**Hand-over after the visit: programmable buggy for schools**

The customer is an education brand that sells online to schools and parents. It wants a small two-wheeled buggy that carries a BBC micro:bit. Pupils aged 11 and up build it, program it, and take it apart for the next class. Expect 10,000 a year.

**It must take**
- micro:bit V1: 51.6 x 42 x 1.6 mm, with five 4 mm rings, 6.8 mm above the lower edge, at 0, ±11.43 and ±21.59 mm. Its USB lead is used in place: plug body up to 10.6 x 8.5 mm, pulled out with up to 25 N.
- AAA cells, which schools stock: 4.5 V, 5.5 W peak.
- Pencils and felt pens up to 8 mm and about 10 g. Spinning on the spot should leave a dot no wider than 3 mm.

**Use**
- At least 0.2 m/s on desks and paper. It must cross the edge of a 1 mm mat and start up a 3° ramp.
- The micro:bit's display must be readable from the front and from above while it drives.
- At least four programmable colour lights, visible from the front.
- Built with hand screwdrivers only: no spanner, glue or soldering. Cells are changed without tools.
- Cells or leads put in the wrong way round must do no damage.
- The brand's green shows on both sides and cannot rub off.

**Size and post**
- Ready to drive, it fits a storage tray cell 90 x 90 x 80 mm high.
- The kit, without micro:bit and cells, posts as a large letter: 25 mm thick and 250 g, carton included. Crushed boxes and cracked parts are most of the brand's returns today.

**Price:** £12 for the kit, ex works, without micro:bit and cells.

**The maker** is an educational-kit firm with moulding presses, routers, laser cutters, printers and a circuit-board line. It has regular suppliers for metalwork, turned parts, motors, fasteners and packaging.

The designer's answer:

## What the post and the classroom ask for

The 25 mm letter rules out any deep piece, so the body has to travel flat and gain its depth when pupils build it. The pen rules the middle of the buggy: a spin leaves a dot only if the tip touches midway between the wheels.

Ready to drive, the pieces add up to 186 g (polycarbonate 93, cells 35, the rest 58), or 1.82 N. The loads:

- 3° ramp: 1.82 x sin 3° = 0.095 N. If the front contact carries 15% of the weight at a friction of 0.3, it drags another 0.08 N.
- USB plug: 25 N upward on the boards, far more than any driving load.

## Layouts weighed

| Choice | Taken | Alternative | Why it loses |
|---|---|---|---|
| Body | slotted flat sheets | moulded half shells | half of a 66 mm body is 33 mm deep, over the letter's 25, and needs tools paid for first |
| Drive | two continuous-rotation servos | gearmotors | they need a driver circuit; a servo has its own, which helps the £12 |
| Third support | sliding toes on the side plates | ball caster | one more bought part for about 0.3 N |
| Boards | standing, leaning back 14° | lying flat on top | a 54 mm board there covers the pen's place |
| Sheet | 3 mm | 5 mm | adds about 62 g to a 145 g kit and leaves 43 g for carton and leaflet |

## A pen between two servos

The servos stand on end, back to back, 8.4 mm apart, and the pen passes between them. Two like pen plates, one above and one below, trap the cases and guide the pen through 8.2 mm holes.

The pen leans with the boards, because an upright 8 mm pen would rub on the top cell. Its hole lies 5.7 mm behind the axle in the leaning plates, which brings the tip to the paper midway between the wheels. With an 8 mm pen the tip can wander 0.1 + 0.2 x 18/29 = 0.2 mm each way. Thinner pens wander more, so the kit has two slit sleeves that spring onto them. Their walls of 0.5 and 1 mm bring 7 and 6 mm pens up to 8 mm.

## Wheels, toes and skids

The wheels are 56 mm across their tyres. At 4.5 V a servo runs at 560°/s, so the buggy does 560/360 x π x 0.056 = 0.27 m/s.

| Per wheel | N m |
|---|---|
| Needed on the ramp: 0.18 N x 0.028 m / 2 | 0.0025 |
| Servo, steady | 0.04 |
| Servo, stalled at 4.5 V | 0.119 |

The tyres slip long before the servos stall. The wheel overhangs the servo's collar by 5.5 mm and carries about 0.8 N, a light load for the plain bore. At stall, each wheel screw takes 0.119/0.0285 = 4.2 N.

Each tyre is a silicone O-ring, 50 x 2 mm, stretched by 4% into a groove 1 mm deep round the rim. The groove's walls keep it from walking off sideways. Its own tension holds it against an estimated 2 N of slip, and the floor drags it with no more than 0.6 x 0.8 = 0.5 N.

The wheels reach 1.3 mm below the soles, so the buggy sits 2.2° nose-down on two rounded toes. Rear skids catch it on a quick start. They stand 1.8 mm above the floor, about 19 mm behind the axle. At the foot of a 3° ramp they drop 19 x tan 3° = 1.0 mm, so the wheels keep their load. Play in servos and tabs may take an estimated 0.5 mm more, which leaves 0.3 mm.

## Boards that lift out as one stack

Five M3 x 8 screws pass through the micro:bit's rings into threaded bushes on a servo board behind it. They are both fixing and wiring: lights, two servos, 3.3 V and ground. A 1.5 mm spacer on the 6 mm bushes opens the gap to 7.5 mm, and the thickest USB plug then clears the middle light by 0.4 mm. Without the spacer it would hit.

The servo board is 12 mm taller than the micro:bit, so its five lights show above it. The cells lie across its back.

The stack stands on ledges of two uprights, its top edge under their lugs. A front strip locks the foot. The strip's barbs bend two sprung arms in the base by 0.4 mm each, for an estimated pull of 2 to 5 N by hand. The arms are 2.5 mm wide, because polycarbonate is softer than acrylic: at 2.2 mm each would press with 0.6 N, not 0.9 N.

A USB pull puts 12.5 N on each lug, 46 mm from a neck 12 mm wide: 12.5 x 46 / (3 x 12²/6) = 8 MPa. The relieved corner beside the neck raises this to an estimated 20 MPa.

## Power and wrong connections

Servos 1.0 A, lights 0.2 A and micro:bit 0.03 A make 1.23 A, or 5.5 W at 4.5 V. Across 0.6 ohm of cells, fuse and transistors the supply dips to 3.8 V, above the 3.5 V that the lights need. This assumes fresh alkaline cells. At 3.5 + 1.23 x 0.6 = 4.2 V, or 1.4 V a cell, the lights' margin is gone, so they need a boost converter, which isn't in the model yet.

A resettable 1.5 A fuse sits above the peak current. One transistor blocks reversed cells. The servo plugs have no key, so 2k2 in each pulse line holds a reversed plug to 2 mA.

## Pieces cut flat

Routing needs no mould and changes by file. 10,000 sets make 130,000 pieces a year, whose machine time is still to be worked out. Routing asks for flat profiles, reliefs for a 1 mm cutter in slots, nut slots and tab roots, and 3.2 mm slots, because extruded 3 mm sheet runs from 2.85 to 3.15 mm. A slotting cutter then grooves the wheels' rims.

| Piece | Count | Material | Process |
|---|---|---|---|
| Base, front strip | 1 each | white polycarbonate, 3 mm | router |
| Pen plate, upright, outer plate, wheel | 2 each | white polycarbonate, 3 mm | router |
| Inner plate | 2 | green polycarbonate, 3 mm | router |
| Board spacer | 1 | polycarbonate, 1.5 mm | router |
| Servo board | 1 | FR4, 1.6 mm | etched, placed, reflowed |

The green is the sheet's own colour and shows through an arched slot in each outer plate. Left and right pieces are alike, so there are fewer to sort and to send as spares.

Bought: servos with horns and leads, tyres, cell holder, lights, switch, headers, bushes, screws and nuts. The pen sleeves and the servo board's fuse, transistors, diode, regulator and resistors are bought too, but not drawn. The nuts sit in T-slots, so no spanner is needed.

## Leads

Each servo has one flat lead of 180 mm. It runs back under the lower pen plate, folds between the plates and comes forward to a header above the cells. No wire crosses a turning joint.

## Building it and changing cells

1. The maker solders the servo board, screws on the cell holder and stretches the tyres onto the wheels.
2. Pupils screw spacer and micro:bit to it and load the cells.
3. Uprights go into the base, then the pen plates slide in from the front.
4. Each servo is trimmed to stand still, then slid in.
5. Green plates go on, nuts drop into the upper pen plate, and its screws are driven. With the chassis upside down, white plates follow, and nuts and screws tie them to the base.
6. Wheels are screwed to their horns and pushed onto the servos; a centre screw holds each.
7. The stack's top goes under the lugs, its foot swings in, the strip clicks home and the plugs go on.

To change cells, pull the plugs and the strip and swing the stack out.

## Check against the brief

The buyer's answer on the display holds up the release; the model has no boards that lean further.

| Target | Verdict |
|---|---|
| Tray cell 90 x 90 x 80 | met: 79.7 long, 77 over the wheel screws, 70.2 high |
| Letter, 25 mm | met: thickest item is the servo board with holder, 6 + 1.6 + 11.6 = 19.2 mm, leaving 5.8 mm for the carton |
| Letter, 250 g | met: kit about 145 g, leaving 105 g for packing |
| No cracked parts in the post | to be tested in polycarbonate; acrylic is brittle. Crushed boxes stay open: the carton's board and inserts must be chosen, then load-tested |
| micro:bit and USB plug | fits, with 0.4 mm clear; 25 N pull to be tested |
| 4.5 V, 5.5 W | power met: 1.23 A x 4.5 V = 5.5 W, before the boost converter's losses; missed for the lights on part-used cells until they have that converter |
| Pens to 8 mm | met: 8.2 mm holes, and a 10 g pen drags with under 0.1 N |
| Dot of 3 mm | to be tested; it depends on matched servo speeds. Without its sleeve a 7 mm pencil would miss it: it could wander 0.6 + 1.2 x 18/29 = 1.34 mm each way, 2.7 mm in all, and its line adds about 0.5 mm. In its sleeve it wanders 0.2 mm each way, which makes about 1 mm with the line |
| 0.2 m/s | met: 0.27 free-running, and 0.27 x 3.8/4.5 = 0.23 when the supply dips |
| 3° ramp, 1 mm mat | ramp met: 0.18 N needed, 0.6 x 0.85 x 1.82 = 0.93 N of grip; mat met by the sum below, with a friction of 0.33 needed and about 0.6 on tyres; climbing its edge to be tested |
| Readable display | met from the front; missed from straight above, where a board 12° from upright is seen nearly edge-on. Question to the buyer: is a pupil's view from 45° up enough, 33° off square? If not, the boards must lean far more, and pen and servos need a new layout |
| Four lights | met on fresh cells: five |
| Screwdrivers only; no tools for cells | met: slots hold the nuts, and strip and plugs pull out by hand; strip's pull to be tested. So is how many classes can redrive the centre screws before the servos' plastic shafts strip |
| Wrong connections | to be tested |
| Green sides | met, though the wheels hide part of each band |
| £12 | not costed, and needs suppliers' quotes before release; served by tool-free flat parts, sliding toes and servos with their own drivers; polycarbonate, tyres, sleeves and the lights' converter add to it |

The mat is why the wheels have tyres. The toes need about 0.27 N x tan 54° = 0.37 N to climb its edge, and bare wheels would grip with about 0.46 N at a friction of 0.3. The wheels then meet the edge at 15° and, with the toes' drag, need a friction of about tan 18° = 0.33, which bare rims don't have. The tyres grip at about 0.6.

Cracks I don't accept, because broken acrylic cuts fingers:
- A hard pinch across the two lugs, an estimated 14 N, would crack an acrylic upright.
- Acrylic would split under overtightened screws, and a fall from a desk might crack it.

So all the sheet pieces, the thin spacer too, are routed from polycarbonate, which bends where acrylic splits. It costs more. The leaflet still says "lightly" (0.05 N m at most), to spare the narrow walls of the nut slots, and a fall from a desk is to be tested.

A trade-off I accept: moves are timed, without encoders, so straight runs drift.

Still open:
- Zinc-chloride cells sag too far when both servos start. Question to the buyer: may the leaflet insist on alkaline? If not, the servo board must also limit the servos' starting current.
- The board screws' heads come within 0.03 mm of the front strip's plane and may touch it. The strip and its slot must move 0.3 mm forward, so that it also clears them on its way in.

design.py (build123d, millimetres) builds the pieces and their assembly, and ends with product, the parts list, where each made piece names the folder of its shop programs. Its other words: bodies: what moves as one, the first standing still; joins: how the copies of a body hold; joints: a tree, each at 0 in the pose drawn; holds_by: the pair that keeps a setting, or hand, or load; rolls: how it runs on the floor; cables: drawn only; order: each copy with the way it comes from, and how far; show: about six seconds of the product at work; along: threaded on before the wire is fixed; yearly: how many are made in a year; spec: the ratings, loads, sizes and flows of such a product; turn: leaves its place by turning; drives: what moves each axis; tools: tool points with their payload. Part 1 of 2:

FILE: design.py
"""Two-wheeled micro:bit buggy: a chassis of routed polycarbonate, two continuous-rotation servos and a stack of two boards."""

import math

from build123d import *


# Chassis frame: x along the axle, -y forward, y = 0 at the axle, z = 0 at the soles of the front feet.
SHEET = 3  # chassis and wheels: extruded polycarbonate, ordered at 2.85 to 3.15, which every slot takes
PLAY = 0.2  # in tab and slot joints
RELIEF = 0.5  # radius in the corners of slots and at the roots of tabs, for a 1 mm cutter
LEAD_IN = 0.5  # chamfer on tabs and slot mouths
M2_CLEAR = 2.2
M3_CLEAR = 3.2

# Wheel
WHEEL_D = 56  # over the tyre
TYRE = 2  # section of the O-ring, half sunk in the rim
AXLE_Z = 26.7  # the wheels reach below the feet, so that they always carry
WHEEL_BORE = 5.5
WHEEL_SCREW_PITCH = 28.5
WHEEL_ANGLE = 35  # of the line through its two screws

# Side plates
INNER_X = 27  # inside face of the green plates
OUTER_X = INNER_X + SHEET
SIDE_X = OUTER_X + SHEET
LEAN = 14  # of the nose, the boards, the servos and the pen
NOSE = 32.7  # from the axle, square to the nose
TOP_Z = 59.2
ARCH_R = 34
TAIL_Y = 31.2  # where the rear edge would meet z = 0
TAIL_LEAN = 11
TAIL_R = 13
TAIL_Z = 7  # where the rear edge turns toward the skid
SILL_Z = 4  # lower edge between the feet
TOE_R = 5
INNER_TOE_R = 3
HEEL_Y = -21
SKID_Y = (16.5, 20.5)  # sole of the rear skid
SKID_Z = -0.2  # 1.8 above the floor, so that the wheels keep their load at a mat's edge or a ramp's foot
FOOT_RUN = 4
EDGE_R = 1
RIM = 4.3  # white band outside the arched slot
TAIL_RIM = 5
STRIPE = 3  # width of the arched slot
STRIPE_R = 6.5
STRIPE_Z = 9.4
PANEL_LEAN = 10
NECK_Y = (-23, 21)  # the panel's root, between the ends of the slot
NECK_SLANT = 1.2
HORN_ROOM_D = 35  # for the horn and its screw tips
HEAD_ROOM_D = 5  # for the head of the screw that ties the green plate to the upper pen plate

# Base
BASE_Z = 6.5
DECK_Z = BASE_Z + SHEET
BASE_Y = (-38, 32.5)
BOW = 3.2  # of the front edge, which leaves 4.7 of sheet before the strip
SIDE_SCREW_Y = (-29.5, 27.5)
SIDE_SCREW_Z = BASE_Z + SHEET / 2
SIDE_TAB_Y = (-14, 14)
TAB = 8  # length of a tab
SENSOR_PITCH, SENSOR_Y = 8, -22  # two M3 holes under the nose for the optional line sensor
NIB_HOLE = 12  # the pen's cone passes freely
ARM_W, ARM_ROOT_Y, ARM_SLIT = 2.5, -12, 1.5  # two sprung arms that catch the strip's barbs
ARM_END = 1  # between an arm's tip and the front of the slot
NUT_X = 23.1  # the face of a T-slot that its nut bears on
NUT_ROOM = 2.2  # along the screw

# Front strip
STRIP_W = 52.5
STRIP_H = 10.8
STRIP_R = 3
STRIP_Y = -33.4  # its back
STRIP_TAB = (18, 5)  # over the barbs
BARB, BARB_LEAD = 0.5, 0.6  # its crest stands so far out from the tab's neck, and from its tip
BARB_ANGLE = 30  # of both ramps, so that dry polycarbonate slides on itself as the strip clicks in and pulls out
STRIP_NECK = STRIP_TAB[0] - 2 * BARB

# Uprights
UPRIGHT_X = 19.5  # inside face
UPRIGHT_REAR_Y = 31  # at the base
RUMP_Y = 38  # the rear edge leans back, for a wide neck under the arm that carries the lug
LAP_RELIEF, LAP_RELIEF_Y = 1.5, 18.6  # radius in the upper lap's top corner, where that arm bends, and its place behind the axle
SHOULDER_Y, SHOULDER_SLOPE = 20.5, 35  # where the top edge turns down, and how steeply
UPRIGHT_R = 8
UPRIGHT_TABS = [(-15, 2 * TAB), (16, TAB)]  # place and length
BAY_PLAY = 1  # above and below the cell holder, and under the servo's ear
BAY_CORNER = (15, 26)  # behind the axle and above it: room to lay in the pen plate's nut
LUG_H = 3.3  # above the servo board
LUG_LIP = (2.2, 1)  # in front of the board's top edge, and down over it
LUG_PLAY = 0.4  # above the board and in front of it
LUG_R = 2

# Pen plates: two alike, below and above the servos, whose ears they hold; y is behind the axle, square to the boards
PEN_D = 8.2  # for pencils and felt pens up to 8
PEN_PLATE_REAR = 23.5
LAP_Y = 18  # where the slots of pen plate and upright end on each other
PEN_TAB_Y, PEN_TAB = 19.5, 6
TIE_Y = 12  # the screw through each green plate into the upper pen plate
LEAD_NOTCH = 3
LEAD_WAY_W, LEAD_WAY_Y = 27, 14  # cut out of the rear edge, for the leads and their plugs

# Board stack: x across, y up the boards, z out of the controller's face
STACK_Y, STACK_Z = STRIP_Y + PLAY, 15.9  # the controller's lower front edge
PCB = 1.6
PCB_R = 3
CONTROLLER_W, CONTROLLER_H = 51.6, 42  # micro:bit V1
RING_X = (-21.59, -11.43, 0, 11.43, 21.59)  # micro:bit edge connector: P0, P1, P2, 3 V, ground
RING_Y = 6.8
RING_HOLE = 4
RING_D = 5
CONTACTS, CONTACT_PITCH, CONTACT_H = 40, 1.27, 4.9
COPPER = 0.04
LEDS, LED_PITCH = 5, 4
LED_Y = 19.8
BUTTON_X, BUTTON_Y = 20, 20.6
BUTTON_W, BUTTON_H = 6.2, 3.5
CAP_D, CAP_TOP, CAP_TRAVEL = 3.4, 4.4, 0.25
BUTTON_PEGS, BUTTON_LEGS = 4.4, 4.5
LABEL_AT, LABEL_SIZE = (15.7, 13.2), (11.2, 7)
USB_OUT, USB_EYES, USB_EYE_Y = 1.2, 7.4, 40.6
RESET_AT, SOCKET_AT = (-10.5, 36.5), (-20, 37.8)  # on the controller's back
CHIPS = [(14, 28, 6, 1), (-11, 25, 5, 1), (17, 15.5, 2, 1), (17, 20, 3, 1)]  # x, y, side, height of processor, USB interface, compass and accelerometer
SPACER_H, SPACER_T = 12, 1.5  # the M3 x 8 screws engage 3.7
BUSH_D, BUSH_H = 6, 6  # M3 solder bush, Wuerth WA-SMSI
BUSH_PILOT, BUSH_HOLE = 4.2, 4.4
BOARD_W, BOARD_H = 52, 54
BOARD_FRONT = PCB + SPACER_T + BUSH_H  # behind the controller's face; the thickest micro-USB B plug, 10.6 x 8.5, clears the middle pixel by 0.4
BOARD_BACK = BOARD_FRONT + PCB
PIXELS, PIXEL_PITCH, PIXEL_Y = 5, 10, 45.6
PIXEL_X = [(n - (PIXELS - 1) / 2) * PIXEL_PITCH for n in range(PIXELS)]
PIXEL_W, PIXEL_H, PIXEL_LEGS, LENS_D, LENS_H = 5, 1.6, 3.3, 4, 0.8
SWITCH_Y = 52
SWITCH_SIZE = (6.7, 2.6, 1.4)
SWITCH_PEGS, SWITCH_PEG_HOLE = 3, 0.9
SWITCH_PINS = (-2.25, -0.75, 2.25)
LEVER_W, LEVER_T, LEVER_OUT, LEVER_TRAVEL = 1.3, 0.8, 2, 1.5
HEADER_X, HEADER_Y = 10, 41.2  # above the cell holder, where fingers reach the plugs from above and behind
PIN_PITCH, PIN, PIN_HOLE = 2.54, 0.64, 1
PIN_TAIL, PIN_OUT = 3, 6
PLUG_L = 14

# Cell holder: it lies across the back of the servo board; y along the cells, x down the board
HOLDER_L, HOLDER_W, HOLDER_H = 52.6, 37.6, 11.6  # its length centres the stack between the green plates
HOLDER_WALL = 1.5
HOLDER_FOOT = 2  # above the board's lower edge, so that it swings in over the ledges
HOLDER_Y = HOLDER_FOOT + HOLDER_W / 2  # its middle, up the board
HOLDER_PIN_X, HOLDER_PIN_Y = (-12, 0.7), -23.7  # plus, minus
HOLDER_PIN, HOLDER_PIN_HOLE = 0.8, 1.1
HOLDER_PINS = [(-HOLDER_PIN_Y, HOLDER_Y - x) for x in HOLDER_PIN_X]  # on the board
HOLDER_SCREW_Y, HOLDER_HOLE = (-12, 12), 3.45
HOLDER_BUSHES = [(y, HOLDER_Y) for y in HOLDER_SCREW_Y]  # on the board
CELL_D, CELL_L, CELL_PITCH = 10.3, 44.3, 12  # IEC R03 (AAA)
CELL_Z = HOLDER_WALL + CELL_D / 2
CELL_WAYS = [(-CELL_PITCH, -1), (0, 1), (CELL_PITCH, -1)]  # place, and where its plus points
TAG_W, TAG_H, TAG_T, STUD_H = 8, 7.5, 0.4, 0.6
STRAP_X, STRAP_W = 7.7, 1
PLUS_Y = HOLDER_L / 2 - HOLDER_WALL - TAG_T - STUD_H

# Micro servo: z along the output, z = 0 under the ears, the long end toward -x
SERVO_L, SERVO_W, SERVO_H = 23.2, 12.5, 22
SERVO_UP = 6.5  # lid above the ears' underside
SERVO_END = SERVO_W / 2  # from the output to the near end
SERVO_MID = SERVO_END - SERVO_L / 2
EARS, EAR_T, EAR_PITCH, EAR_HOLE = 32.3, 2, 27.8, 2.1
COLLAR_D, COLLAR_H = 11.8, 4
BUMP_D, BUMP_X = 5.6, -6.7  # cover of the gear pin
SPLINE_D, SPLINE_ROOT, SPLINE_TEETH, SPLINE_H = 4.8, 4.3, 21, 3
SPLINE_TOP = SERVO_UP + COLLAR_H + SPLINE_H
OUTLET_Z = SERVO_UP - SERVO_H + 4
SEAM_Z = (-1.5, OUTLET_Z - 1.2)
CASE_SCREWS = (19.8, 9.1)
WIRE = 1.1
HORN_HUB_D, HORN_SOCKET, HORN_FLOOR, HORN_UP = 7, 2.6, 0.9, 1
HORN_ARM_T, HORN_ROOT_W, HORN_TIP_R, HORN_HOLES, HORN_HOLE_PITCH = 1.8, 6, 2.1, 4, 2.2
PILOT = 1.5  # for the 2 mm tapping screws
SERVO_X = (PEN_D + PLAY) / 2 + SERVO_H - SERVO_UP  # the pen passes between the two servos
SERVO_BACK = (SERVO_W + PLAY) / 2  # behind the axle, where the uprights stop the cases
UPPER_Z, LOWER_Z = SERVO_L - SERVO_END + (SHEET + PLAY) / 2, -SERVO_END - (SHEET + PLAY) / 2  # the pen plates' middles, above the axle
WHEEL_X = SERVO_X + SPLINE_TOP + HORN_UP  # 1.2 clear of the outer plate, 0.9 with the thickest sheet

# Screws
SIDE_SCREW_L, WHEEL_SCREW_L, HORN_SCREW_L = 12, 6, 5
BOARD_SCREW_L, HOLDER_SCREW_L = 8, 6
NUT_AF, NUT_H = 4, 1.6
CSK_D, CSK_LAND = 5.5, 0.4  # ISO 7046 M3
CSK_H = CSK_LAND + (CSK_D - 3) / 2
CSK_PROUD = COPPER + CSK_LAND + (CSK_D - RING_HOLE) / 2

UP = (Align.CENTER, Align.CENTER, Align.MIN)
DOWN = (Align.CENTER, Align.CENTER, Align.MAX)


def tan(degrees):
    return math.tan(math.radians(degrees))


def cos(degrees):
    return math.cos(math.radians(degrees))


def sin(degrees):
    return math.sin(math.radians(degrees))


def nose(z, inset=0, lean=LEAN):
    """The point at height z on the front edge."""
    return (z - AXLE_Z) * tan(lean) - (NOSE - inset) / cos(lean), z


def tail(z, inset=0):
    """The point at height z on the rear edge."""
    return TAIL_Y - inset + z * tan(TAIL_LEAN), z


def by_board(back, up):
    """The side-view point that lies so far behind the controller's face and so far up it."""
    return STACK_Y + back * cos(LEAN) + up * sin(LEAN), STACK_Z - back * sin(LEAN) + up * cos(LEAN)


def by_axle(back, up):
    """The side-view point that lies so far behind the axle and so far above it, square to the boards."""
    return back * cos(LEAN) + up * sin(LEAN), AXLE_Z - back * sin(LEAN) + up * cos(LEAN)


def outline(*corners):
    """A sketch through corners (x, y) or (x, y, radius), given anticlockwise."""
    with BuildSketch() as sketch:
        Polygon(*[corner[:2] for corner in corners], align=None)
        for x, y, radius in [corner for corner in corners if len(corner) == 3]:
            fillet(sketch.vertices().sort_by_distance((x, y, 0))[0], radius)
    return sketch.sketch


def slot(length):
    """The slot for a tab of this length, with relieved corners."""
    with BuildSketch() as sketch:
        Rectangle(length + PLAY, SHEET + PLAY)
        with GridLocations(length + PLAY, SHEET + PLAY - 2 * RELIEF, 2, 2):
            Circle(RELIEF)
    return sketch.sketch


def tab(length, depth):
    """A tab that hangs from y = 0, with a lead-in at its tip and reliefs at its root."""
    with BuildSketch() as sketch:
        Rectangle(length, depth, align=(Align.CENTER, Align.MAX))
        chamfer(sketch.vertices().group_by(Axis.Y)[0], LEAD_IN)
        with Locations((-length / 2, PLAY / 2 - RELIEF), (length / 2, PLAY / 2 - RELIEF)):
            Circle(RELIEF, mode=Mode.SUBTRACT)
    return sketch.sketch


def lap_slot(depth):
    """Half of a cross lap: open at x = 0 with a lead-in, and so deep toward +x, with relieved corners."""
    half = (SHEET + PLAY) / 2
    with BuildSketch() as sketch:
        add(outline((0, -half - LEAD_IN), (LEAD_IN, -half), (depth, -half), (depth, half), (LEAD_IN, half), (0, half + LEAD_IN)))
        with Locations((depth, half - RELIEF), (depth, RELIEF - half)):
            Circle(RELIEF)
    return sketch.sketch


def t_slots(head_x):
    """The two T-slots across a plate, for M2 screws whose heads bear head_x from the middle, and for their nuts."""
    with BuildSketch() as sketch:
        with GridLocations(2 * NUT_X - NUT_ROOM, 0, 2, 1):
            Rectangle(NUT_ROOM, NUT_AF + PLAY / 2)
        with GridLocations(2 * (NUT_X - RELIEF), NUT_AF + PLAY / 2, 2, 2):  # reliefs beside the faces that the nuts bear on
            Circle(RELIEF)
        with GridLocations(2 * head_x - SIDE_SCREW_L, 0, 2, 1):
            SlotCenterToCenter(SIDE_SCREW_L, M2_CLEAR)
    return sketch.sketch


def spline_section():
    """The 21-tooth, 4.8 mm spline of micro servos."""
    radii = [SPLINE_D / 2, SPLINE_ROOT / 2] * SPLINE_TEETH
    return outline(*[(r * cos(180 * n / SPLINE_TEETH), r * sin(180 * n / SPLINE_TEETH)) for n, r in enumerate(radii)])


def cross_recess(span, depth):
    """The room of a cross recess, down from z = 0."""
    with BuildPart() as recess:
        Box(span, span / 4.5, depth, align=DOWN)
        Box(span / 4.5, span, depth, align=DOWN)
        Box(span / 2.4, span / 2.4, depth, rotation=(0, 0, 45), align=DOWN)
        Cone(span / 6, span / 2, depth, align=DOWN, mode=Mode.INTERSECT)
    return recess.part


# Polycarbonate pieces: each lies flat on z = 0


def make_outer_plate():
    step_z, inset, tail_inset = STRIPE_Z + STRIPE, RIM + STRIPE, TAIL_RIM + STRIPE
    with BuildPart() as plate:
        extrude(outline((*nose(0), TOE_R), (HEEL_Y, 0, EDGE_R), (HEEL_Y + FOOT_RUN, SILL_Z, EDGE_R),
                        (SKID_Y[0] - FOOT_RUN, SILL_Z, EDGE_R), (SKID_Y[0], SKID_Z, EDGE_R), (SKID_Y[1], SKID_Z, INNER_TOE_R),
                        (*tail(TAIL_Z), INNER_TOE_R), (*tail(TOP_Z), TAIL_R), (*nose(TOP_Z), ARCH_R)), SHEET)
        with BuildSketch():  # the arched slot, which runs round the panel and ends at the two screws
            add(outline(nose(STRIPE_Z, RIM), tail(STRIPE_Z, TAIL_RIM),
                        (*tail(TOP_Z - RIM, TAIL_RIM), STRIPE_R), (*nose(TOP_Z - RIM, RIM), ARCH_R - RIM)))
            add(outline((NECK_Y[0], STRIPE_Z), (NECK_Y[1], STRIPE_Z), (NECK_Y[1] + NECK_SLANT, step_z), tail(step_z, tail_inset),
                        (*tail(TOP_Z - inset, tail_inset), STRIPE_R - STRIPE), (*nose(TOP_Z - inset, inset, PANEL_LEAN), ARCH_R - inset),
                        nose(step_z, inset, PANEL_LEAN), (NECK_Y[0] - NECK_SLANT, step_z)), mode=Mode.SUBTRACT)
            with Locations(*[(y, SIDE_SCREW_Z + M2_CLEAR / 2) for y in SIDE_SCREW_Y]):
                SlotCenterToCenter(M2_CLEAR, M2_CLEAR, rotation=90)
        extrude(amount=SHEET, mode=Mode.SUBTRACT)
        with BuildSketch():
            with Locations((0, AXLE_Z)):
                Circle(HORN_ROOM_D / 2)
            with Locations(by_axle(TIE_Y, UPPER_Z)):
                Circle(HEAD_ROOM_D / 2)
            with Locations(*[(y, SIDE_SCREW_Z) for y in SIDE_TAB_Y]):
                add(slot(TAB))
        extrude(amount=SHEET, mode=Mode.SUBTRACT)
    return plate.part


def make_inner_plate():
    heel = SKID_Y[1] + (tail(TAIL_Z)[0] - SKID_Y[1]) * (SILL_Z - SKID_Z) / (TAIL_Z - SKID_Z)
    with BuildPart() as plate:
        extrude(outline((*nose(SILL_Z), INNER_TOE_R), (heel, SILL_Z, INNER_TOE_R), (*tail(TAIL_Z), INNER_TOE_R),
                        (*tail(TOP_Z), TAIL_R), (*nose(TOP_Z), ARCH_R)), SHEET)
        with BuildSketch():  # keyhole that holds the servo's collar
            with Locations(by_axle(0, 0)):
                Circle((COLLAR_D + PLAY) / 2)
            with Locations(by_axle(0, -BUMP_X)):
                Circle(BUMP_D / 2 + 2 * PLAY)
        extrude(amount=SHEET, mode=Mode.SUBTRACT)
        with BuildSketch():  # for the tabs of base and pen plates
            with Locations(*[(y, SIDE_SCREW_Z) for y in SIDE_TAB_Y]):
                add(slot(TAB))
            with Locations(*[Location(by_axle(PEN_TAB_Y, z), -LEAN) for z in (UPPER_Z, LOWER_Z)]):
                add(slot(PEN_TAB))
        extrude(amount=SHEET, mode=Mode.SUBTRACT)
        with Locations(*[(y, SIDE_SCREW_Z, SHEET) for y in SIDE_SCREW_Y], (*by_axle(TIE_Y, UPPER_Z), SHEET)):
            Hole(M2_CLEAR / 2)
    return plate.part


def make_upright():
    lip_y, ceiling, top = BOARD_FRONT - LUG_LIP[0], BOARD_H + LUG_PLAY, BOARD_H + LUG_H
    crest = by_board(lip_y, top)
    shoulder = (SHOULDER_Y, crest[1] - (SHOULDER_Y - crest[0]) * tan(LEAN))
    rump = (RUMP_Y, shoulder[1] - (RUMP_Y - SHOULDER_Y) * tan(SHOULDER_SLOPE))
    stop = BOARD_BACK + HOLDER_H + PLAY / 2  # behind the cell holder
    sill = -SERVO_MID - EARS / 2 - BAY_PLAY
    with BuildPart() as upright:  # the stack stands on the ledge, leans on the front edge and is caught under the lug
        extrude(outline((STACK_Y, DECK_Z), (UPRIGHT_REAR_Y, DECK_Z), (*rump, UPRIGHT_R), (*shoulder, LUG_R), (*crest, LUG_R),
                        by_board(lip_y, BOARD_H - LUG_LIP[1]), by_board(BOARD_FRONT - LUG_PLAY - PLAY, BOARD_H - LUG_LIP[1]),
                        by_board(BOARD_FRONT - LUG_PLAY, ceiling), by_board(BOARD_BACK, ceiling), by_board(BOARD_BACK, 0), by_board(0, 0)), SHEET)
        with BuildSketch():
            for y, length in UPRIGHT_TABS:
                with Locations((y, DECK_Z)):
                    add(tab(length, SHEET))
        extrude(amount=SHEET)
        with BuildSketch():  # the bay for cell holder and servo
            add(outline(by_board(BOARD_BACK, 0), (*by_board(stop, HOLDER_FOOT - BAY_PLAY), RELIEF), (*by_axle(stop - AXLE_BACK, sill), EDGE_R),
                        (*by_axle(SERVO_BACK, sill), RELIEF), by_axle(SERVO_BACK, UPPER_Z), by_axle(BAY_CORNER[0], UPPER_Z),
                        (*by_axle(*BAY_CORNER), LUG_R), by_board(BOARD_BACK, HOLDER_FOOT + HOLDER_W + BAY_PLAY)))
            with Locations(*[Location(by_axle(SERVO_BACK, z), -LEAN) for z in (UPPER_Z, LOWER_Z)]):
                add(lap_slot(LAP_Y - SERVO_BACK))
            with Locations(by_axle(LAP_RELIEF_Y, UPPER_Z + (SHEET + PLAY) / 2)):
                Circle(LAP_RELIEF)
        extrude(amount=SHEET, mode=Mode.SUBTRACT)
        with BuildSketch() as seats:  # floors for the T-slots: each carries a nut on its screw's axis
            with Locations(*[(y, SIDE_SCREW_Z) for y in SIDE_SCREW_Y], Location(by_axle(TIE_Y, UPPER_Z), -LEAN)):
                RegularPolygon((NUT_AF + PLAY) / 2, 6, major_radius=False, rotation=90)
            fillet(seats.vertices(), RELIEF)
        extrude(amount=SHEET, mode=Mode.SUBTRACT)
    return upright.part


def make_base():
    arm_x = (STRIP_NECK + PLAY + ARM_W) / 2
    slot_front = STRIP_Y - SHEET - PLAY / 2
    with BuildPart() as base:
        with BuildSketch():
            with BuildLine():
                Polyline((INNER_X, BASE_Y[0]), (INNER_X, BASE_Y[1]), (-INNER_X, BASE_Y[1]), (-INNER_X, BASE_Y[0]))
                ThreePointArc((-INNER_X, BASE_Y[0]), (0, BASE_Y[0] - BOW), (INNER_X, BASE_Y[0]))
            make_face()
            with Locations(*[Location((side * INNER_X, y), side * 90) for side in (-1, 1) for y in SIDE_TAB_Y]):
                add(tab(TAB, 2 * SHEET - PLAY))
        extrude(amount=SHEET)
        with BuildSketch():  # for the side screws, their nuts and the uprights
            with Locations(*[(0, y) for y in SIDE_SCREW_Y]):
                add(t_slots(SIDE_X))
            for y, length in UPRIGHT_TABS:
                with Locations(*[Location((side * (UPRIGHT_X + SHEET / 2), y), 90) for side in (-1, 1)]):
                    add(slot(length))
        extrude(amount=SHEET, mode=Mode.SUBTRACT)
        with BuildSketch() as catch:  # the strip's slot, whose two ends are the tips of the sprung arms
            with Locations((0, slot_front)):
                Rectangle(2 * (arm_x + ARM_SLIT) + ARM_W, SHEET + PLAY, align=(Align.CENTER, Align.MIN))
            fillet(catch.vertices().group_by(Axis.Y)[0], RELIEF)
            with Locations(*[(side * arm_x, (STRIP_Y + ARM_ROOT_Y) / 2) for side in (-1, 1)]):
                with GridLocations(ARM_W + ARM_SLIT, 0, 2, 1):
                    SlotCenterToCenter(ARM_ROOT_Y - STRIP_Y, ARM_SLIT, rotation=90)
            with Locations(*[(side * arm_x, slot_front + ARM_END) for side in (-1, 1)]):
                Rectangle(ARM_W, SHEET, align=(Align.CENTER, Align.MIN), mode=Mode.SUBTRACT)
        extrude(amount=SHEET, mode=Mode.SUBTRACT)
        with Locations((0, NIB_Y, SHEET)):
            Hole(NIB_HOLE / 2)
        with Locations((0, SENSOR_Y, SHEET)):
            with GridLocations(SENSOR_PITCH, 0, 2, 1):
                Hole(M3_CLEAR / 2)
    return base.part


def make_pen_plate():
    front, half = -SERVO_W / 2, (EAR_T + PLAY) / 2
    with BuildPart() as plate:
        with BuildSketch() as blank:
            with Locations((0, front)):
                Rectangle(2 * INNER_X, PEN_PLATE_REAR - front, align=(Align.CENTER, Align.MIN))
            fillet(blank.vertices(), RELIEF)
            with Locations(*[Location((side * INNER_X, PEN_TAB_Y), side * 90) for side in (-1, 1)]):
                add(tab(PEN_TAB, SHEET - PLAY))
        extrude(amount=SHEET)
        with BuildSketch():  # open to the front, for the servos' ears and leads
            with GridLocations(2 * SERVO_X + EAR_T, 0, 2, 1):
                add(outline((half + LEAD_IN, front), (half, front + LEAD_IN), (half, SERVO_BACK + RELIEF, RELIEF),
                            (-half, SERVO_BACK + RELIEF, RELIEF), (-half, front + LEAD_IN), (-half - LEAD_IN, front)))
            with GridLocations(2 * (SERVO_X + OUTLET_Z), 0, 2, 1):
                SlotCenterPoint((0, front), (0, LEAD_NOTCH / 2), LEAD_NOTCH)
        extrude(amount=SHEET, mode=Mode.SUBTRACT)
        with BuildSketch():
            with Locations((0, LEAD_WAY_Y)):
                RectangleRounded(LEAD_WAY_W, PEN_PLATE_REAR, SHEET, align=(Align.CENTER, Align.MIN))
        extrude(amount=SHEET, mode=Mode.SUBTRACT)
        with BuildSketch():  # for the uprights, and for the screws and nuts that tie the sides
            with Locations(*[Location((side * (UPRIGHT_X + SHEET / 2), PEN_PLATE_REAR), -90) for side in (-1, 1)]):
                add(lap_slot(PEN_PLATE_REAR - LAP_Y))
            with Locations((0, TIE_Y)):
                add(t_slots(OUTER_X))
        extrude(amount=SHEET, mode=Mode.SUBTRACT)
        with Locations((0, PEN_Y, SHEET)):
            Hole(PEN_D / 2)
    return plate.part


def make_front_strip():
    neck, crest, depth = STRIP_NECK / 2, STRIP_TAB[0] / 2, STRIP_TAB[1]
    with BuildPart() as strip:
        with BuildSketch() as blank:
            Rectangle(STRIP_W, STRIP_H, align=(Align.CENTER, Align.MIN))
            fillet(blank.vertices().group_by(Axis.Y)[-1], STRIP_R)
        extrude(amount=SHEET)
        with BuildSketch():  # the tab, with a barb at each end under the base
            add(outline((0, 0), (0, -depth), (crest - BARB_LEAD, -depth), (crest, BARB_LEAD / tan(BARB_ANGLE) - depth),
                        (crest, -SHEET - BARB / tan(BARB_ANGLE)), (neck, -SHEET), (neck, 0)))
            mirror(about=Plane.YZ)
            with Locations((-neck, PLAY / 2 - RELIEF), (neck, PLAY / 2 - RELIEF)):
                Circle(RELIEF, mode=Mode.SUBTRACT)
        extrude(amount=SHEET)
    return strip.part


def make_board_spacer():
    with BuildPart() as spacer:
        with BuildSketch():
            RectangleRounded(CONTROLLER_W, SPACER_H, EDGE_R, align=(Align.CENTER, Align.MIN))
        extrude(amount=SPACER_T)
        with Locations(*[(x, RING_Y, SPACER_T) for x in RING_X]):
            Hole(M3_CLEAR / 2)
    return spacer.part


def make_wheel():
    with BuildPart() as wheel:
        Cylinder((WHEEL_D - TYRE) / 2, SHEET, align=UP)
        with BuildSketch(Plane.XY.offset((SHEET - TYRE) / 2)):  # the tyre's groove
            Circle(WHEEL_D / 2)
            Circle(WHEEL_D / 2 - TYRE, mode=Mode.SUBTRACT)
        extrude(amount=TYRE, mode=Mode.SUBTRACT)
        with Locations((0, 0, SHEET)):
            Hole(WHEEL_BORE / 2)
            with PolarLocations(WHEEL_SCREW_PITCH / 2, 2):
                Hole(M2_CLEAR / 2)
    return wheel.part


# Servo board, and the parts on it that are pieces of their own


def make_servo_board():
    with BuildPart() as board:
        with BuildSketch():
            RectangleRounded(BOARD_W, BOARD_H, PCB_R, align=(Align.CENTER, Align.MIN))
        extrude(amount=PCB)
        with Locations(*[(x, RING_Y, PCB) for x in RING_X], *[(x, y, PCB) for x, y in HOLDER_BUSHES]):
            Hole(BUSH_HOLE / 2)
        with Locations((HEADER_X, HEADER_Y, PCB), (-HEADER_X, HEADER_Y, PCB)):
            with GridLocations(PIN_PITCH, 0, 3, 1):
                Hole(PIN_HOLE / 2)
        with Locations(*[(x, y, PCB) for x, y in HOLDER_PINS]):
            Hole(HOLDER_PIN_HOLE / 2)
        with Locations((0, SWITCH_Y, PCB)):
            with GridLocations(SWITCH_PEGS, 0, 2, 1):
                Hole(SWITCH_PEG_HOLE / 2)
    return board.part


def make_bush():
    with BuildPart() as bush:
        Cylinder(BUSH_D / 2, BUSH_H, align=UP)
        Cylinder(BUSH_PILOT / 2, PCB - 0.2, align=DOWN)
        Hole(1.5)
    return bush.part


def make_pixel():
    with BuildPart() as pixel:
        Box(PIXEL_W, PIXEL_W, PIXEL_H, align=UP)
        with GridLocations(PIXEL_LEGS, PIXEL_W, 2, 2):  # terminals
            Box(0.9, 0.4, 0.8, align=UP)
        with Locations((0, 0, PIXEL_H)):
            Hole(LENS_D / 2, LENS_H)
    return pixel.part


def make_pixel_lens():
    with BuildPart() as lens:
        with Locations((0, 0, PIXEL_H - LENS_H)):
            Cylinder(LENS_D / 2, LENS_H - 0.1, align=UP)
    return lens.part


def make_switch_body():
    length, width, height = SWITCH_SIZE
    with BuildPart() as body:
        Box(length, width, height, align=UP)
        with GridLocations(length, width - 0.5, 2, 2):  # solder tags of the frame
            Box(1, 0.5, 0.2, align=UP)
        with Locations(*[(x, -width / 2) for x in SWITCH_PINS]):  # terminals
            Box(0.4, 2, 0.2, align=UP)
        with GridLocations(SWITCH_PEGS, 0, 2, 1):
            Cylinder(SWITCH_PEG_HOLE / 2 - 0.05, 0.5, align=DOWN)
        with Locations((0, width / 2, height / 2)):
            Box(LEVER_W + LEVER_TRAVEL, width, LEVER_T + 0.1, mode=Mode.SUBTRACT)
    return body.part


def make_switch_lever():
    with BuildPart() as lever:  # at "on"
        with Locations((LEVER_TRAVEL / 2, 0.05, SWITCH_SIZE[2] / 2)):
            Box(LEVER_W, SWITCH_SIZE[1] / 2 + LEVER_OUT, LEVER_T, align=(Align.CENTER, Align.MIN, Align.CENTER))
        fillet(lever.edges().filter_by(Axis.Z).group_by(Axis.Y)[-1], 0.3)
    return lever.part


def make_header_pins():
    with BuildPart() as pins:
        with Locations((0, 0, -PIN_TAIL)):
            with GridLocations(0, PIN_PITCH, 1, 3):
                Box(PIN, PIN, PIN_TAIL + PIN_PITCH + PIN_OUT, align=UP)
    return pins.part


def make_header_bar():
    with BuildPart() as bar:
        Box(PIN_PITCH, 3 * PIN_PITCH, PIN_PITCH, align=UP)
        add(make_header_pins(), mode=Mode.SUBTRACT)
    return bar.part


def make_servo_plug():
    with BuildPart() as plug:
        Box(PIN_PITCH, 3 * PIN_PITCH, PLUG_L, align=UP)
        chamfer(plug.edges().filter_by(Axis.Z).group_by(Axis.X)[-1], 0.6)
        with GridLocations(0, PIN_PITCH, 1, 3):
            Box(PIN - 0.03, PIN - 0.03, PIN_OUT + 1, align=UP, mode=Mode.SUBTRACT)  # the contacts grip the pins
        with Locations((0, 0, PLUG_L)):
            with GridLocations(0, PIN_PITCH, 1, 3):
                Hole(WIRE / 2 + 0.2, 3)
        with Locations((-PIN_PITCH / 2, 0, PLUG_L / 2)):
            with GridLocations(0, PIN_PITCH, 1, 3):  # windows of the contacts' catches
                Box(0.8, 1.6, 4, mode=Mode.SUBTRACT)
    return plug.part


def make_cell_holder():
    inside = HOLDER_L - 2 * HOLDER_WALL
    with BuildPart() as tray:
        Box(HOLDER_W, HOLDER_L, HOLDER_H, align=UP)
        fillet(tray.edges().filter_by(Axis.Z), 1)
        with Locations((0, 0, HOLDER_WALL)):
            Box(HOLDER_W - 2 * HOLDER_WALL, inside, HOLDER_H, align=UP, mode=Mode.SUBTRACT)
            with GridLocations(CELL_PITCH, 0, 2, 1):  # ribs between the cells
                Box(CELL_PITCH - CELL_D - 0.2, inside / 2, CELL_D / 2 + 1, align=UP)
        with Locations((0, 0, CELL_Z)):  # room for fingers
            Box(HOLDER_W, HOLDER_L / 2 + 4, HOLDER_H, align=UP, mode=Mode.SUBTRACT)
        with Locations(*[(x, HOLDER_PIN_Y, HOLDER_WALL) for x in HOLDER_PIN_X]):
            Hole(HOLDER_PIN / 2, HOLDER_WALL)
        with Locations(*[(0, y, HOLDER_WALL) for y in HOLDER_SCREW_Y]):
            CounterSinkHole(HOLDER_HOLE / 2, CSK_D / 2 + CSK_LAND, HOLDER_WALL, 90)
    return tray.part


def make_holder_contacts():
    wall, pin_y = HOLDER_L / 2 - HOLDER_WALL, HOLDER_PIN_Y
    plus, minus = HOLDER_PIN_X
    height = wall - TAG_T - (CELL_L - PLUS_Y) + 0.1  # the last turn presses on the cell
    with BuildPart() as spring:
        with BuildLine() as coil:
            Helix(height / 3, height, 3.2, cone_angle=-20)
        with BuildSketch(Plane(coil.line @ 0, z_dir=coil.line % 0)):
            Circle(0.3)
        sweep(path=coil.line, is_frenet=True)
    with BuildPart() as contacts:
        for x, way in CELL_WAYS:
            with Locations((x, 0, CELL_Z)):
                with GridLocations(0, 2 * wall - TAG_T, 1, 2):
                    Box(TAG_W, TAG_T, TAG_H)
            with Locations(Location((x, way * PLUS_Y, CELL_Z), (-90 * way, 0, 0))):
                Cylinder(1.7, STUD_H, align=UP)
            with Locations(Location((x, -way * (wall - TAG_T + 0.1), CELL_Z), (-90 * way, 0, 0))):
                add(spring.part)
        with Locations(*[(way * CELL_PITCH / 2, -way * (wall - TAG_T / 2), CELL_Z) for way in (-1, 1)]):  # links that put the cells in series
            Box(CELL_PITCH - TAG_W, TAG_T, 3)
        with Locations((plus, TAG_T / 2 - wall, HOLDER_WALL), (STRAP_X, wall - TAG_T / 2, HOLDER_WALL)):  # the two ends of the chain
            Box(STRAP_W, TAG_T, CELL_Z - HOLDER_WALL, align=UP)
        with BuildSketch(Plane.XY.offset(HOLDER_WALL)):  # straps that bring them to the pins
            with Locations((plus, pin_y)):
                Rectangle(STRAP_W, 2 * (wall + pin_y))
            with Locations((STRAP_X, pin_y)):
                Rectangle(STRAP_W, wall - pin_y, align=(Align.CENTER, Align.MIN))
            with Locations(((STRAP_X + minus) / 2, pin_y)):
                Rectangle(STRAP_X - minus + STRAP_W, STRAP_W)
        extrude(amount=TAG_T)
        with Locations(*[(x, pin_y, -PIN_TAIL) for x in HOLDER_PIN_X]):  # solder pins
            Cylinder(HOLDER_PIN / 2, PIN_TAIL + HOLDER_WALL + TAG_T, align=UP)
    return contacts.part


def make_cell():
    with BuildPart() as cell:
        Cylinder(CELL_D / 2, CELL_L - 1.2, align=UP)
        chamfer(cell.edges().filter_by(GeomType.CIRCLE), 0.4)
        Cylinder(1.85, CELL_L, align=UP)
    return cell.part


# The controller, bought as one unit; its face is z = 0


def make_controller_board():
    with BuildPart() as board:
        with BuildSketch() as blank:
            Rectangle(CONTROLLER_W, CONTROLLER_H, align=(Align.CENTER, Align.MIN))
            fillet(blank.vertices().group_by(Axis.Y)[-1], PCB_R)
            fillet(blank.vertices().group_by(Axis.Y)[0], EDGE_R)
        extrude(amount=-PCB)
        with Locations(*[(x, RING_Y) for x in RING_X]):
            Hole(RING_HOLE / 2)
    return board.part


def make_controller_contacts():
    places = [(n - (CONTACTS - 1) / 2) * CONTACT_PITCH for n in range(CONTACTS)]
    narrow = [x for x in places if min(abs(x - ring) for ring in RING_X) > 2 * CONTACT_PITCH]
    with BuildPart() as contacts:
        with BuildSketch():
            with Locations(*[(x, RING_Y) for x in RING_X]):
                Circle(RING_D / 2)
                Rectangle(4 * CONTACT_PITCH - 0.3, RING_Y - 0.4, align=(Align.CENTER, Align.MAX))
                Circle(RING_HOLE / 2, mode=Mode.SUBTRACT)
            with Locations(*[(x, 0.4) for x in narrow]):
                Rectangle(CONTACT_PITCH - 0.4, CONTACT_H, align=(Align.CENTER, Align.MIN))
            with Locations((0, USB_EYE_Y)):  # solder eyes of the USB socket
                with GridLocations(USB_EYES, 0, 2, 1):
                    SlotOverall(1.9, 1.3, rotation=90)
                    SlotOverall(1.1, 0.5, rotation=90, mode=Mode.SUBTRACT)
        extrude(amount=COPPER)
    return contacts.part


def make_controller_leds():
    with BuildPart() as leds:
        with Locations((0, LED_Y)):
            with GridLocations(LED_PITCH, LED_PITCH, LEDS, LEDS):
                Box(0.85, 2, 0.25, align=UP)
                Box(0.85, 1.2, 0.65, align=UP)
    return leds.part


def make_controller_chips():
    with BuildPart() as parts:
        for x, y, size, height in CHIPS:
            with Locations((x, y, -PCB)):
                Box(size, size, height, align=DOWN)
        with Locations((*RESET_AT, -PCB)):  # reset button
            Box(6, 6, 3, align=DOWN)
            Cylinder(CAP_D / 2, 4, align=DOWN)
    return parts.part


def make_usb_socket():
    with BuildPart() as socket:  # micro-USB B, mouth 6.9 x 1.85
        with BuildSketch(Plane.XZ.offset(-CONTROLLER_H - USB_OUT)):
            with Locations((0, -PCB)):
                RectangleRounded(7.5, 2.45, 0.6, align=(Align.CENTER, Align.MAX))
        extrude(amount=5.6)
        with BuildSketch(Plane.XZ.offset(-CONTROLLER_H - USB_OUT)):
            with Locations((0, -PCB - 0.3)):
                RectangleRounded(6.9, 1.85, 0.4, align=(Align.CENTER, Align.MAX))
            with Locations((0, -PCB - 1.5)):
                Rectangle(5, 0.6, mode=Mode.SUBTRACT)
        extrude(amount=4, mode=Mode.SUBTRACT)
    return socket.part


def make_battery_socket():  # JST PH, two ways, unused here
    with BuildPart() as socket:
        with Locations((*SOCKET_AT, -PCB)):
            Box(5.9, 7.6, 4.8, align=DOWN)
            with Locations((0, 1, -0.6)):
                Box(4.7, 5.6, 3.6, align=DOWN, mode=Mode.SUBTRACT)
    return socket.part


def make_controller_label():
    with BuildPart() as label:
        with BuildSketch():
            with Locations(LABEL_AT):
                RectangleRounded(*LABEL_SIZE, 0.9)
        extrude(amount=0.1)
    return label.part


def make_button_body():
    with BuildPart() as body:
        Box(BUTTON_W, BUTTON_W, BUTTON_H, align=UP)
        fillet(body.edges().filter_by(Axis.Z), 0.4)
        with Locations((0, 0, BUTTON_H)):
            with GridLocations(BUTTON_PEGS, BUTTON_PEGS, 2, 2):  # pegs that rivet the cover on
                Cylinder(0.5, 0.25, align=UP)
            Hole(CAP_D / 2 + 0.05, 1 + CAP_TRAVEL)
        with GridLocations(BUTTON_LEGS, BUTTON_W, 2, 2):  # terminals
            Box(0.8, 1.6, 0.8, align=UP)
    return body.part


def make_button_cap():
    with BuildPart() as cap:
        with Locations((0, 0, CAP_TOP)):
            Cylinder(CAP_D / 2, CAP_TOP - BUTTON_H + 1, align=DOWN)
        fillet(cap.edges().sort_by(Axis.Z)[-1], 0.2)
    return cap.part


# The servo, bought as one unit, and its horn


def make_servo_case():
    floor = SERVO_UP - SERVO_H
    with BuildPart() as case:
        with BuildSketch(Plane.XY.offset(floor)):
            with Locations((SERVO_MID, 0)):
                RectangleRounded(SERVO_L, SERVO_W, 0.8)
        extrude(amount=SERVO_H)
        with BuildSketch(*[Plane.XY.offset(z) for z in SEAM_Z]):  # seams of gear cover, middle case and cap
            with Locations((SERVO_MID, 0)):
                Rectangle(SERVO_L + 1, SERVO_W + 1)
                RectangleRounded(SERVO_L - 0.4, SERVO_W - 0.4, 0.6, mode=Mode.SUBTRACT)
        extrude(amount=0.25, mode=Mode.SUBTRACT)
        with BuildSketch():
            with Locations((SERVO_MID, 0)):
                RectangleRounded(EARS, SERVO_W, 1)
                with GridLocations(EAR_PITCH, 0, 2, 1):
                    Circle(EAR_HOLE / 2, mode=Mode.SUBTRACT)
                with GridLocations(EARS, 0, 2, 1):
                    Rectangle(EARS - EAR_PITCH, 1, mode=Mode.SUBTRACT)
        extrude(amount=EAR_T)
        with Locations((0, 0, SERVO_UP)):
            Cylinder(COLLAR_D / 2, COLLAR_H, align=UP)
            with Locations((BUMP_X, 0)):
                Cylinder(BUMP_D / 2, COLLAR_H, align=UP)
        chamfer(case.faces().sort_by(Axis.Z)[-1].edges(), 0.4)
        with Locations((0, 0, SERVO_UP + COLLAR_H)):  # plain bush of the output
            Hole(SPLINE_D / 2 + 0.05, COLLAR_H)
        with Locations((SERVO_END, 0, OUTLET_Z)):  # where the lead comes out
            Box(3, 3 * WIRE + 0.6, WIRE + 0.6, mode=Mode.SUBTRACT)
        with Locations((0, 0, floor)):  # way to the rest-point trimmer
            Cylinder(1.3, 2, align=UP, mode=Mode.SUBTRACT)
        with Locations((SERVO_MID, 0, floor)):  # the case screws' seats
            with GridLocations(*CASE_SCREWS, 2, 2):
                Cylinder(1.1, 1, align=UP, mode=Mode.SUBTRACT)
    return case.part


def make_servo_output():
    with BuildPart() as output:
        with Locations((0, 0, SERVO_UP + 0.05)):
            Cylinder(SPLINE_D / 2, SPLINE_TOP - HORN_SOCKET - 0.2 - SERVO_UP, align=UP)
        with BuildSketch(Plane.XY.offset(SPLINE_TOP)):
            add(spline_section())
        extrude(amount=-SPLINE_H)
        with Locations((0, 0, SPLINE_TOP)):
            Hole(PILOT / 2, HORN_SCREW_L + 0.5)
    return output.part


def make_horn():
    """z = 0 is the face that carries the wheel."""
    reach = WHEEL_SCREW_PITCH / 2
    with BuildPart() as horn:
        with BuildSketch():
            Polygon((-reach, -HORN_TIP_R), (0, -HORN_ROOT_W / 2), (reach, -HORN_TIP_R),
                    (reach, HORN_TIP_R), (0, HORN_ROOT_W / 2), (-reach, HORN_TIP_R), align=None)
            with PolarLocations(reach, 2):
                Circle(HORN_TIP_R)
                Circle(PILOT / 2, mode=Mode.SUBTRACT)
            with Locations(*[(side * (reach - HORN_HOLE_PITCH * (n + 1)), 0) for side in (-1, 1) for n in range(HORN_HOLES)]):
                Circle(0.5, mode=Mode.SUBTRACT)
        extrude(amount=-HORN_ARM_T)
        Cylinder(HORN_HUB_D / 2, HORN_UP + HORN_SOCKET, align=DOWN)
        Cone(WHEEL_BORE / 2 - 0.1, WHEEL_BORE / 2 - 0.25, 0.5, align=UP)  # centres the wheel
        with BuildSketch(Plane.XY.offset(-HORN_UP)):
            add(spline_section())
        extrude(amount=-HORN_SOCKET, mode=Mode.SUBTRACT)
        with Locations((0, 0, 0.5)):
            CounterBoreHole(M2_CLEAR / 2, 2.1, 0.5 + HORN_UP - HORN_FLOOR)
    return horn.part


def make_tyre():
    """An O-ring, as it sits on a wheel that lies on z = 0."""
    with BuildPart() as tyre:
        with Locations((0, 0, SHEET / 2)):
            Torus((WHEEL_D - TYRE) / 2, TYRE / 2)
    return tyre.part


# Screws and nuts


def pan_screw(length, head_d, head_h, point=0, flange_d=0):
    """A 2 mm pan-head screw with a cross recess; a tapping screw has a point, and may have a flange."""
    with BuildPart() as screw:
        Cylinder(head_d / 2, head_h, align=UP)
        fillet(screw.edges().sort_by(Axis.Z)[-1], 0.6 * head_h)
        if flange_d:
            Cylinder(flange_d / 2, 0.4, align=UP)
        Cylinder(1, length, align=DOWN)
        chamfer(screw.edges().sort_by(Axis.Z)[0], point or 0.25)
        with Locations((0, 0, head_h)):
            add(cross_recess(2.2, 1.1), mode=Mode.SUBTRACT)
    return screw.part


def countersunk_screw(length):
    """An M3 countersunk screw with a cross recess; z = 0 is the top of its head."""
    with BuildPart() as screw:
        Cylinder(CSK_D / 2, CSK_LAND, align=DOWN)
        with Locations((0, 0, -CSK_LAND)):
            Cone(1.5, CSK_D / 2, CSK_H - CSK_LAND, align=DOWN)
        Cylinder(1.5, length, align=DOWN)
        chamfer(screw.edges().sort_by(Axis.Z)[0], 0.3)
        add(cross_recess(3.2, 1.7), mode=Mode.SUBTRACT)
    return screw.part


def make_m2_screw():
    return pan_screw(SIDE_SCREW_L, 4, 1.6)


def make_wheel_screw():  # bites the whole 1.8 of the horn's arm; at stall each of the two carries 4 N
    return pan_screw(WHEEL_SCREW_L, 3.8, 1.3, point=0.7, flange_d=5)


def make_horn_screw():
    return pan_screw(HORN_SCREW_L, 3.6, 1.3, point=0.7)


def make_board_screw():
    return countersunk_screw(BOARD_SCREW_L)


def make_holder_screw():
    return countersunk_screw(HOLDER_SCREW_L)


def make_m2_nut():
    with BuildPart() as nut:
        with BuildSketch():
            RegularPolygon(NUT_AF / 2, 6, major_radius=False)
        extrude(amount=NUT_H)
        with BuildSketch(Plane.XZ):  # the thread, and the chamfers of the corners
            Polygon((1, 0), (NUT_AF / 2, 0), (NUT_AF / 2 + 0.4, 0.3), (NUT_AF / 2 + 0.4, NUT_H - 0.3), (NUT_AF / 2, NUT_H), (1, NUT_H), align=None)
        revolve(axis=Axis.Z, mode=Mode.INTERSECT)
    return nut.part


# Frames. The boards and cells lie ahead of the axle, so the buggy rests on its wheels and the toes of its front feet.
TOE = (-nose(0)[0] - TOE_R / tan(45 - LEAN / 2), AXLE_Z - TOE_R)  # the toe's centre: ahead of the axle, and below it
PITCH = math.degrees(math.asin((WHEEL_D / 2 - TOE_R) / math.hypot(*TOE)) - math.atan2(TOE[1], TOE[0]))
CHASSIS = Pos(0, 0, WHEEL_D / 2) * Rot(PITCH, 0, 0) * Pos(0, 0, -AXLE_Z)
CRADLE = CHASSIS * Pos(0, 0, AXLE_Z) * Rot(-LEAN, 0, 0)  # at the axle, leaning with the boards: servos and pen plates
AXLE_BACK = -STACK_Y * cos(LEAN) - (AXLE_Z - STACK_Z) * sin(LEAN)  # behind the controller's face; the servos clear the cells by 0.8
PEN_Y = WHEEL_D / 2 * sin(LEAN - PITCH)  # so far behind the axle, the leaning pen meets the paper midway between the wheels
NIB_Y = PEN_Y / cos(LEAN) - (AXLE_Z - SIDE_SCREW_Z) * tan(LEAN)  # where it passes the base
STACK = CHASSIS * Pos(0, STACK_Y, STACK_Z) * Rot(90 - LEAN, 0, 0)
FRONT = STACK * Pos(0, 0, -BOARD_FRONT)  # the servo board's two faces
BACK = STACK * Pos(0, 0, -BOARD_BACK) * Rot(0, 180, 0)
HOLDER = BACK * Pos(0, HOLDER_Y) * Rot(0, 0, -90)
SIDES = (1, -1)  # left, right


def on_edge(side, x):
    """The place of a fore-and-aft plate whose inside face is x from the middle."""
    return CHASSIS * Location(Plane.YZ.offset(x if side > 0 else -x - SHEET))


def outward(side, x, y=0, z=AXLE_Z, frame=CHASSIS):
    """A frame x from the middle, with its z axis pointing out of that side and its x axis up."""
    return frame * Location(Plane((side * x, y, z), x_dir=(0, 0, 1), z_dir=(side, 0, 0)))


def hub(side):
    """The face of a horn."""
    return outward(side, WHEEL_X) * Rot(0, 0, side * (WHEEL_ANGLE - 90))


def header(side):
    return BACK * Pos(-side * HEADER_X, HEADER_Y) * Rot(0, 0, -side * 90)


def point(frame, *at):
    return list((frame * Pos(*at)).position)


def way(frame, *along):
    return list((frame * Pos(*along)).position - frame.position)


def servo_wire(side, n):
    """Wire n (-1, 0, 1) of a servo's flat lead: back under the lower pen plate, in a fold between the two, and forward over the upper one to the plug."""
    x, y, z = Vector(1, 0, 0), Vector(0, 1, 0), Vector(0, 0, 1)
    bend, outlet, lane, riser = 4.5, SERVO_X + OUTLET_Z, HEADER_X + 1, LEAD_WAY_Y + 6
    low, rear, front = LOWER_Z - 3.7, riser + 13, SERVO_BACK + 2
    run = [((outlet, 0, 1 - SERVO_END), -z, y),  # place, heading, and the way across the lead
           ((outlet, 0, low + bend), -z, y),
           ((outlet + bend, 0, low), x, y),
           ((outlet + 2 * bend, bend, low), y, -x),
           ((lane, riser - bend, low), y, -x),
           ((lane, riser, low + bend), z, -x),
           ((lane, riser + bend, low + 2 * bend), y, -x),
           ((lane, rear - bend, low + 2 * bend), y, -x),
           ((lane, rear, low + 3 * bend), z, -x),
           ((lane, rear - bend, low + 4 * bend), -y, -x),
           ((lane, front + bend, low + 4 * bend), -y, -x),
           ((lane, front, low + 5 * bend), z, -x),
           ((lane, front + bend, low + 6 * bend), y, -x),
           ((lane, riser - bend, low + 6 * bend), y, -x),
           ((lane, riser, low + 7 * bend), z, -x),
           ((lane, riser - bend, low + 8 * bend), -y, -x)]
    sided = lambda v: (side * v.X, v.Y, v.Z)
    through = [["chassis", point(CRADLE, *sided(Vector(at) + across * n * WIRE)), way(CRADLE, *sided(heading))] for at, heading, across in run]
    return through + [["chassis", point(header(side), 0, n * PIN_PITCH, PIN_PITCH + PLUG_L - 1), way(BACK, 0, 0, -1)]]

if __name__ == "__main__":
    outer_plate, inner_plate, upright, wheel, tyre = make_outer_plate(), make_inner_plate(), make_upright(), make_wheel(), make_tyre()
    case, output, horn, horn_screw, wheel_screw = make_servo_case(), make_servo_output(), make_horn(), make_horn_screw(), make_wheel_screw()
    m2_screw, m2_nut, board_screw, bush, cell = make_m2_screw(), make_m2_nut(), make_board_screw(), make_bush(), make_cell()
    pixel, lens, button, cap = make_pixel(), make_pixel_lens(), make_button_body(), make_button_cap()
    bar, pins, plug, holder_screw, pen_plate = make_header_bar(), make_header_pins(), make_servo_plug(), make_holder_screw(), make_pen_plate()
    assembly = Compound(children=[
        CHASSIS * Pos(0, 0, BASE_Z) * make_base(),  # Base-1
        *[CRADLE * Pos(0, 0, z - SHEET / 2) * pen_plate for z in (UPPER_Z, LOWER_Z)],  # Pen plate
        CHASSIS * Pos(0, STRIP_Y, DECK_Z) * Rot(90, 0, 0) * make_front_strip(),  # Front strip-1
        *[on_edge(side, UPRIGHT_X) * upright for side in SIDES],  # Upright
        *[on_edge(side, INNER_X) * inner_plate for side in SIDES],  # Inner plate
        *[on_edge(side, OUTER_X) * outer_plate for side in SIDES],  # Outer plate
        *[outward(side, SIDE_X, y, SIDE_SCREW_Z) * m2_screw for side in SIDES for y in SIDE_SCREW_Y],  # M2 screw
        *[outward(side, NUT_X - NUT_H, y, SIDE_SCREW_Z) * m2_nut for side in SIDES for y in SIDE_SCREW_Y],  # M2 nut
        *[outward(side, OUTER_X, TIE_Y, UPPER_Z, CRADLE) * m2_screw for side in SIDES],  # M2 screw
        *[outward(side, NUT_X - NUT_H, TIE_Y, UPPER_Z, CRADLE) * m2_nut for side in SIDES],  # M2 nut
        *[outward(side, SERVO_X, 0, 0, CRADLE) * Rot(0, 0, 180) * case for side in SIDES],  # Servo case
        *[hub(side) * Pos(0, 0, SERVO_X - WHEEL_X) * output for side in SIDES],  # Servo output
        *[hub(side) * horn for side in SIDES],  # Horn
        *[hub(side) * Pos(0, 0, HORN_FLOOR - HORN_UP) * horn_screw for side in SIDES],  # Horn screw
        *[hub(side) * tyre for side in SIDES],  # Tyre
        *[hub(side) * wheel for side in SIDES],  # Wheel
        *[hub(side) * Pos(end * WHEEL_SCREW_PITCH / 2, 0, SHEET) * wheel_screw for side in SIDES for end in (-1, 1)],  # Wheel screw
        STACK * Pos(0, 0, -BOARD_BACK) * make_servo_board(),  # Servo board-1
        *[FRONT * Pos(x, RING_Y) * bush for x in RING_X],  # Bush
        *[FRONT * Pos(x, y) * bush for x, y in HOLDER_BUSHES],  # Bush
        *[FRONT * Pos(x, PIXEL_Y) * pixel for x in PIXEL_X],  # Pixel
        *[FRONT * Pos(x, PIXEL_Y) * lens for x in PIXEL_X],  # Pixel lens
        FRONT * Pos(0, SWITCH_Y) * make_switch_body(),  # Switch body-1
        FRONT * Pos(0, SWITCH_Y) * make_switch_lever(),  # Switch lever-1
        *[header(side) * bar for side in SIDES],  # Header bar
        *[header(side) * pins for side in SIDES],  # Header pins
        *[header(side) * Pos(0, 0, PIN_PITCH) * plug for side in SIDES],  # Servo plug
        HOLDER * make_cell_holder(),  # Cell holder-1
        HOLDER * make_holder_contacts(),  # Holder contacts-1
        *[HOLDER * Pos(0, y, HOLDER_WALL) * holder_screw for y in HOLDER_SCREW_Y],  # Holder screw
        *[HOLDER * Pos(x, end * (PLUS_Y - CELL_L), CELL_Z) * Rot(-90 * end, 0, 0) * cell for x, end in CELL_WAYS],  # Cell
        STACK * Pos(0, 0, -PCB - SPACER_T) * make_board_spacer(),  # Board spacer-1
        STACK * make_controller_board(),  # Controller board-1
        STACK * make_controller_contacts(),  # Controller contacts-1
        STACK * make_controller_leds(),  # Controller LEDs-1
        STACK * make_controller_chips(),  # Controller chips-1
        STACK * make_usb_socket(),  # USB socket-1
        STACK * make_battery_socket(),  # Battery socket-1
        STACK * make_controller_label(),  # Controller label-1
        *[STACK * Pos(x, BUTTON_Y) * button for x in (-BUTTON_X, BUTTON_X)],  # Button body
        *[STACK * Pos(x, BUTTON_Y) * cap for x in (-BUTTON_X, BUTTON_X)],  # Button cap
        *[STACK * Pos(x, RING_Y, CSK_PROUD) * board_screw for x in RING_X],  # Board screw
    ])


def copies(name, *numbers):
    return [f"{name}-{n}" for n in numbers]


def polycarbonate(folder, finish="white plastic"):
    return {"folder": folder, "material": "polycarbonate (PC)", "finish": finish}


def bought(name, material, finish, grams, **more):
    return {"bought": name, "material": material, "finish": finish, "grams": grams, **more}


def thread(male, d, pitch, start, end):
    return [{"male": male, "d": d, "pitch": pitch, "from": [0, 0, start], "to": [0, 0, end]}]


SERVO = "hobby servo micro 9 g, continuous rotation, 4.8 V, 0.127 N m, 100 rpm, with 180 mm lead"
CONTROLLER = "BBC micro:bit V1 controller module, 3.3 V 0.1 W"
PIXEL = "WS2812B colour LED 5050, 5 V 0.2 W"
SWITCH = "slide switch SPDT, surface mount, right angle, 6.7 x 2.6, 0.3 A"
HEADER = "pin header 1x3, 2.54 mm pitch, straight, 3 A"
TRAY = "battery holder 3 x AAA, 52.6 x 37.6, solder pins, 4.5 V 2 A"
WHEELS = [("left wheel", 1, 1), ("right wheel", 2, -1)]  # joint, number of its copies, side
FIVE, BUSHES = range(1, 6), range(1, 8)
OUT_OF_FACE, OUT_OF_BACK, CHASSIS_UP = way(STACK, 0, 0, 1), way(BACK, 0, 0, 1), way(CHASSIS, 0, 0, 1)
CONTROLLER_PARTS = ["Controller board-1", "Controller contacts-1", "Controller LEDs-1", "Controller chips-1", "USB socket-1",
                    "Battery socket-1", "Controller label-1", *copies("Button body", 1, 2), *copies("Button cap", 1, 2)]

product = {
    "name": "Two-wheeled micro:bit buggy",
    "yearly": 10000,
    "pieces": {
        "Base": polycarbonate("base"),
        "Pen plate": polycarbonate("pen_plate"),
        "Front strip": polycarbonate("front_strip"),
        "Upright": polycarbonate("upright"),
        "Inner plate": polycarbonate("inner_plate", "#0a9556 plastic"),
        "Outer plate": polycarbonate("outer_plate"),
        "Wheel": polycarbonate("wheel"),
        "Board spacer": polycarbonate("board_spacer"),
        "Servo board": {"folder": "servo_board", "material": "FR4", "finish": "black plastic"},
        "M2 screw": {"bought": f"ISO7045 M2x{SIDE_SCREW_L}"},
        "M2 nut": {"bought": "ISO4032 M2"},
        "Board screw": bought("countersunk screw, cross recess, ISO 7046 M3 x 8", "steel", "zinc steel", 0.45, threads=thread(True, 3, 0.5, -CSK_H, -BOARD_SCREW_L)),
        "Holder screw": bought("countersunk screw, cross recess, ISO 7046 M3 x 6", "steel", "zinc steel", 0.35, threads=thread(True, 3, 0.5, -CSK_H, -HOLDER_SCREW_L)),
        "Wheel screw": bought("flanged pan-head tapping screw 2 x 6, cross recess", "steel", "nickel", 0.25, threads=thread(True, 2, -0.6, 0, -WHEEL_SCREW_L)),
        "Horn screw": bought("pan-head tapping screw 2 x 5, cross recess", "steel", "nickel", 0.18, threads=thread(True, 2, -0.6, 0, -HORN_SCREW_L)),
        "Servo case": bought(SERVO, "ABS", "#1c3c9c plastic", 8.3),
        "Servo output": bought(SERVO, "acetal (POM)", "white plastic", 0.3),
        "Horn": bought("two-arm horn for a 21-tooth 4.8 mm spline", "PA6", "white plastic", 0.4),
        "Tyre": bought("O-ring 50 x 2, silicone", "silicone", "black plastic", 0.6, flexible=True),
        "Servo plug": bought("three-way plug, 2.54 mm pitch, 3 A", "PA6", "black plastic", 0.3),  # it comes crimped on the servo's lead
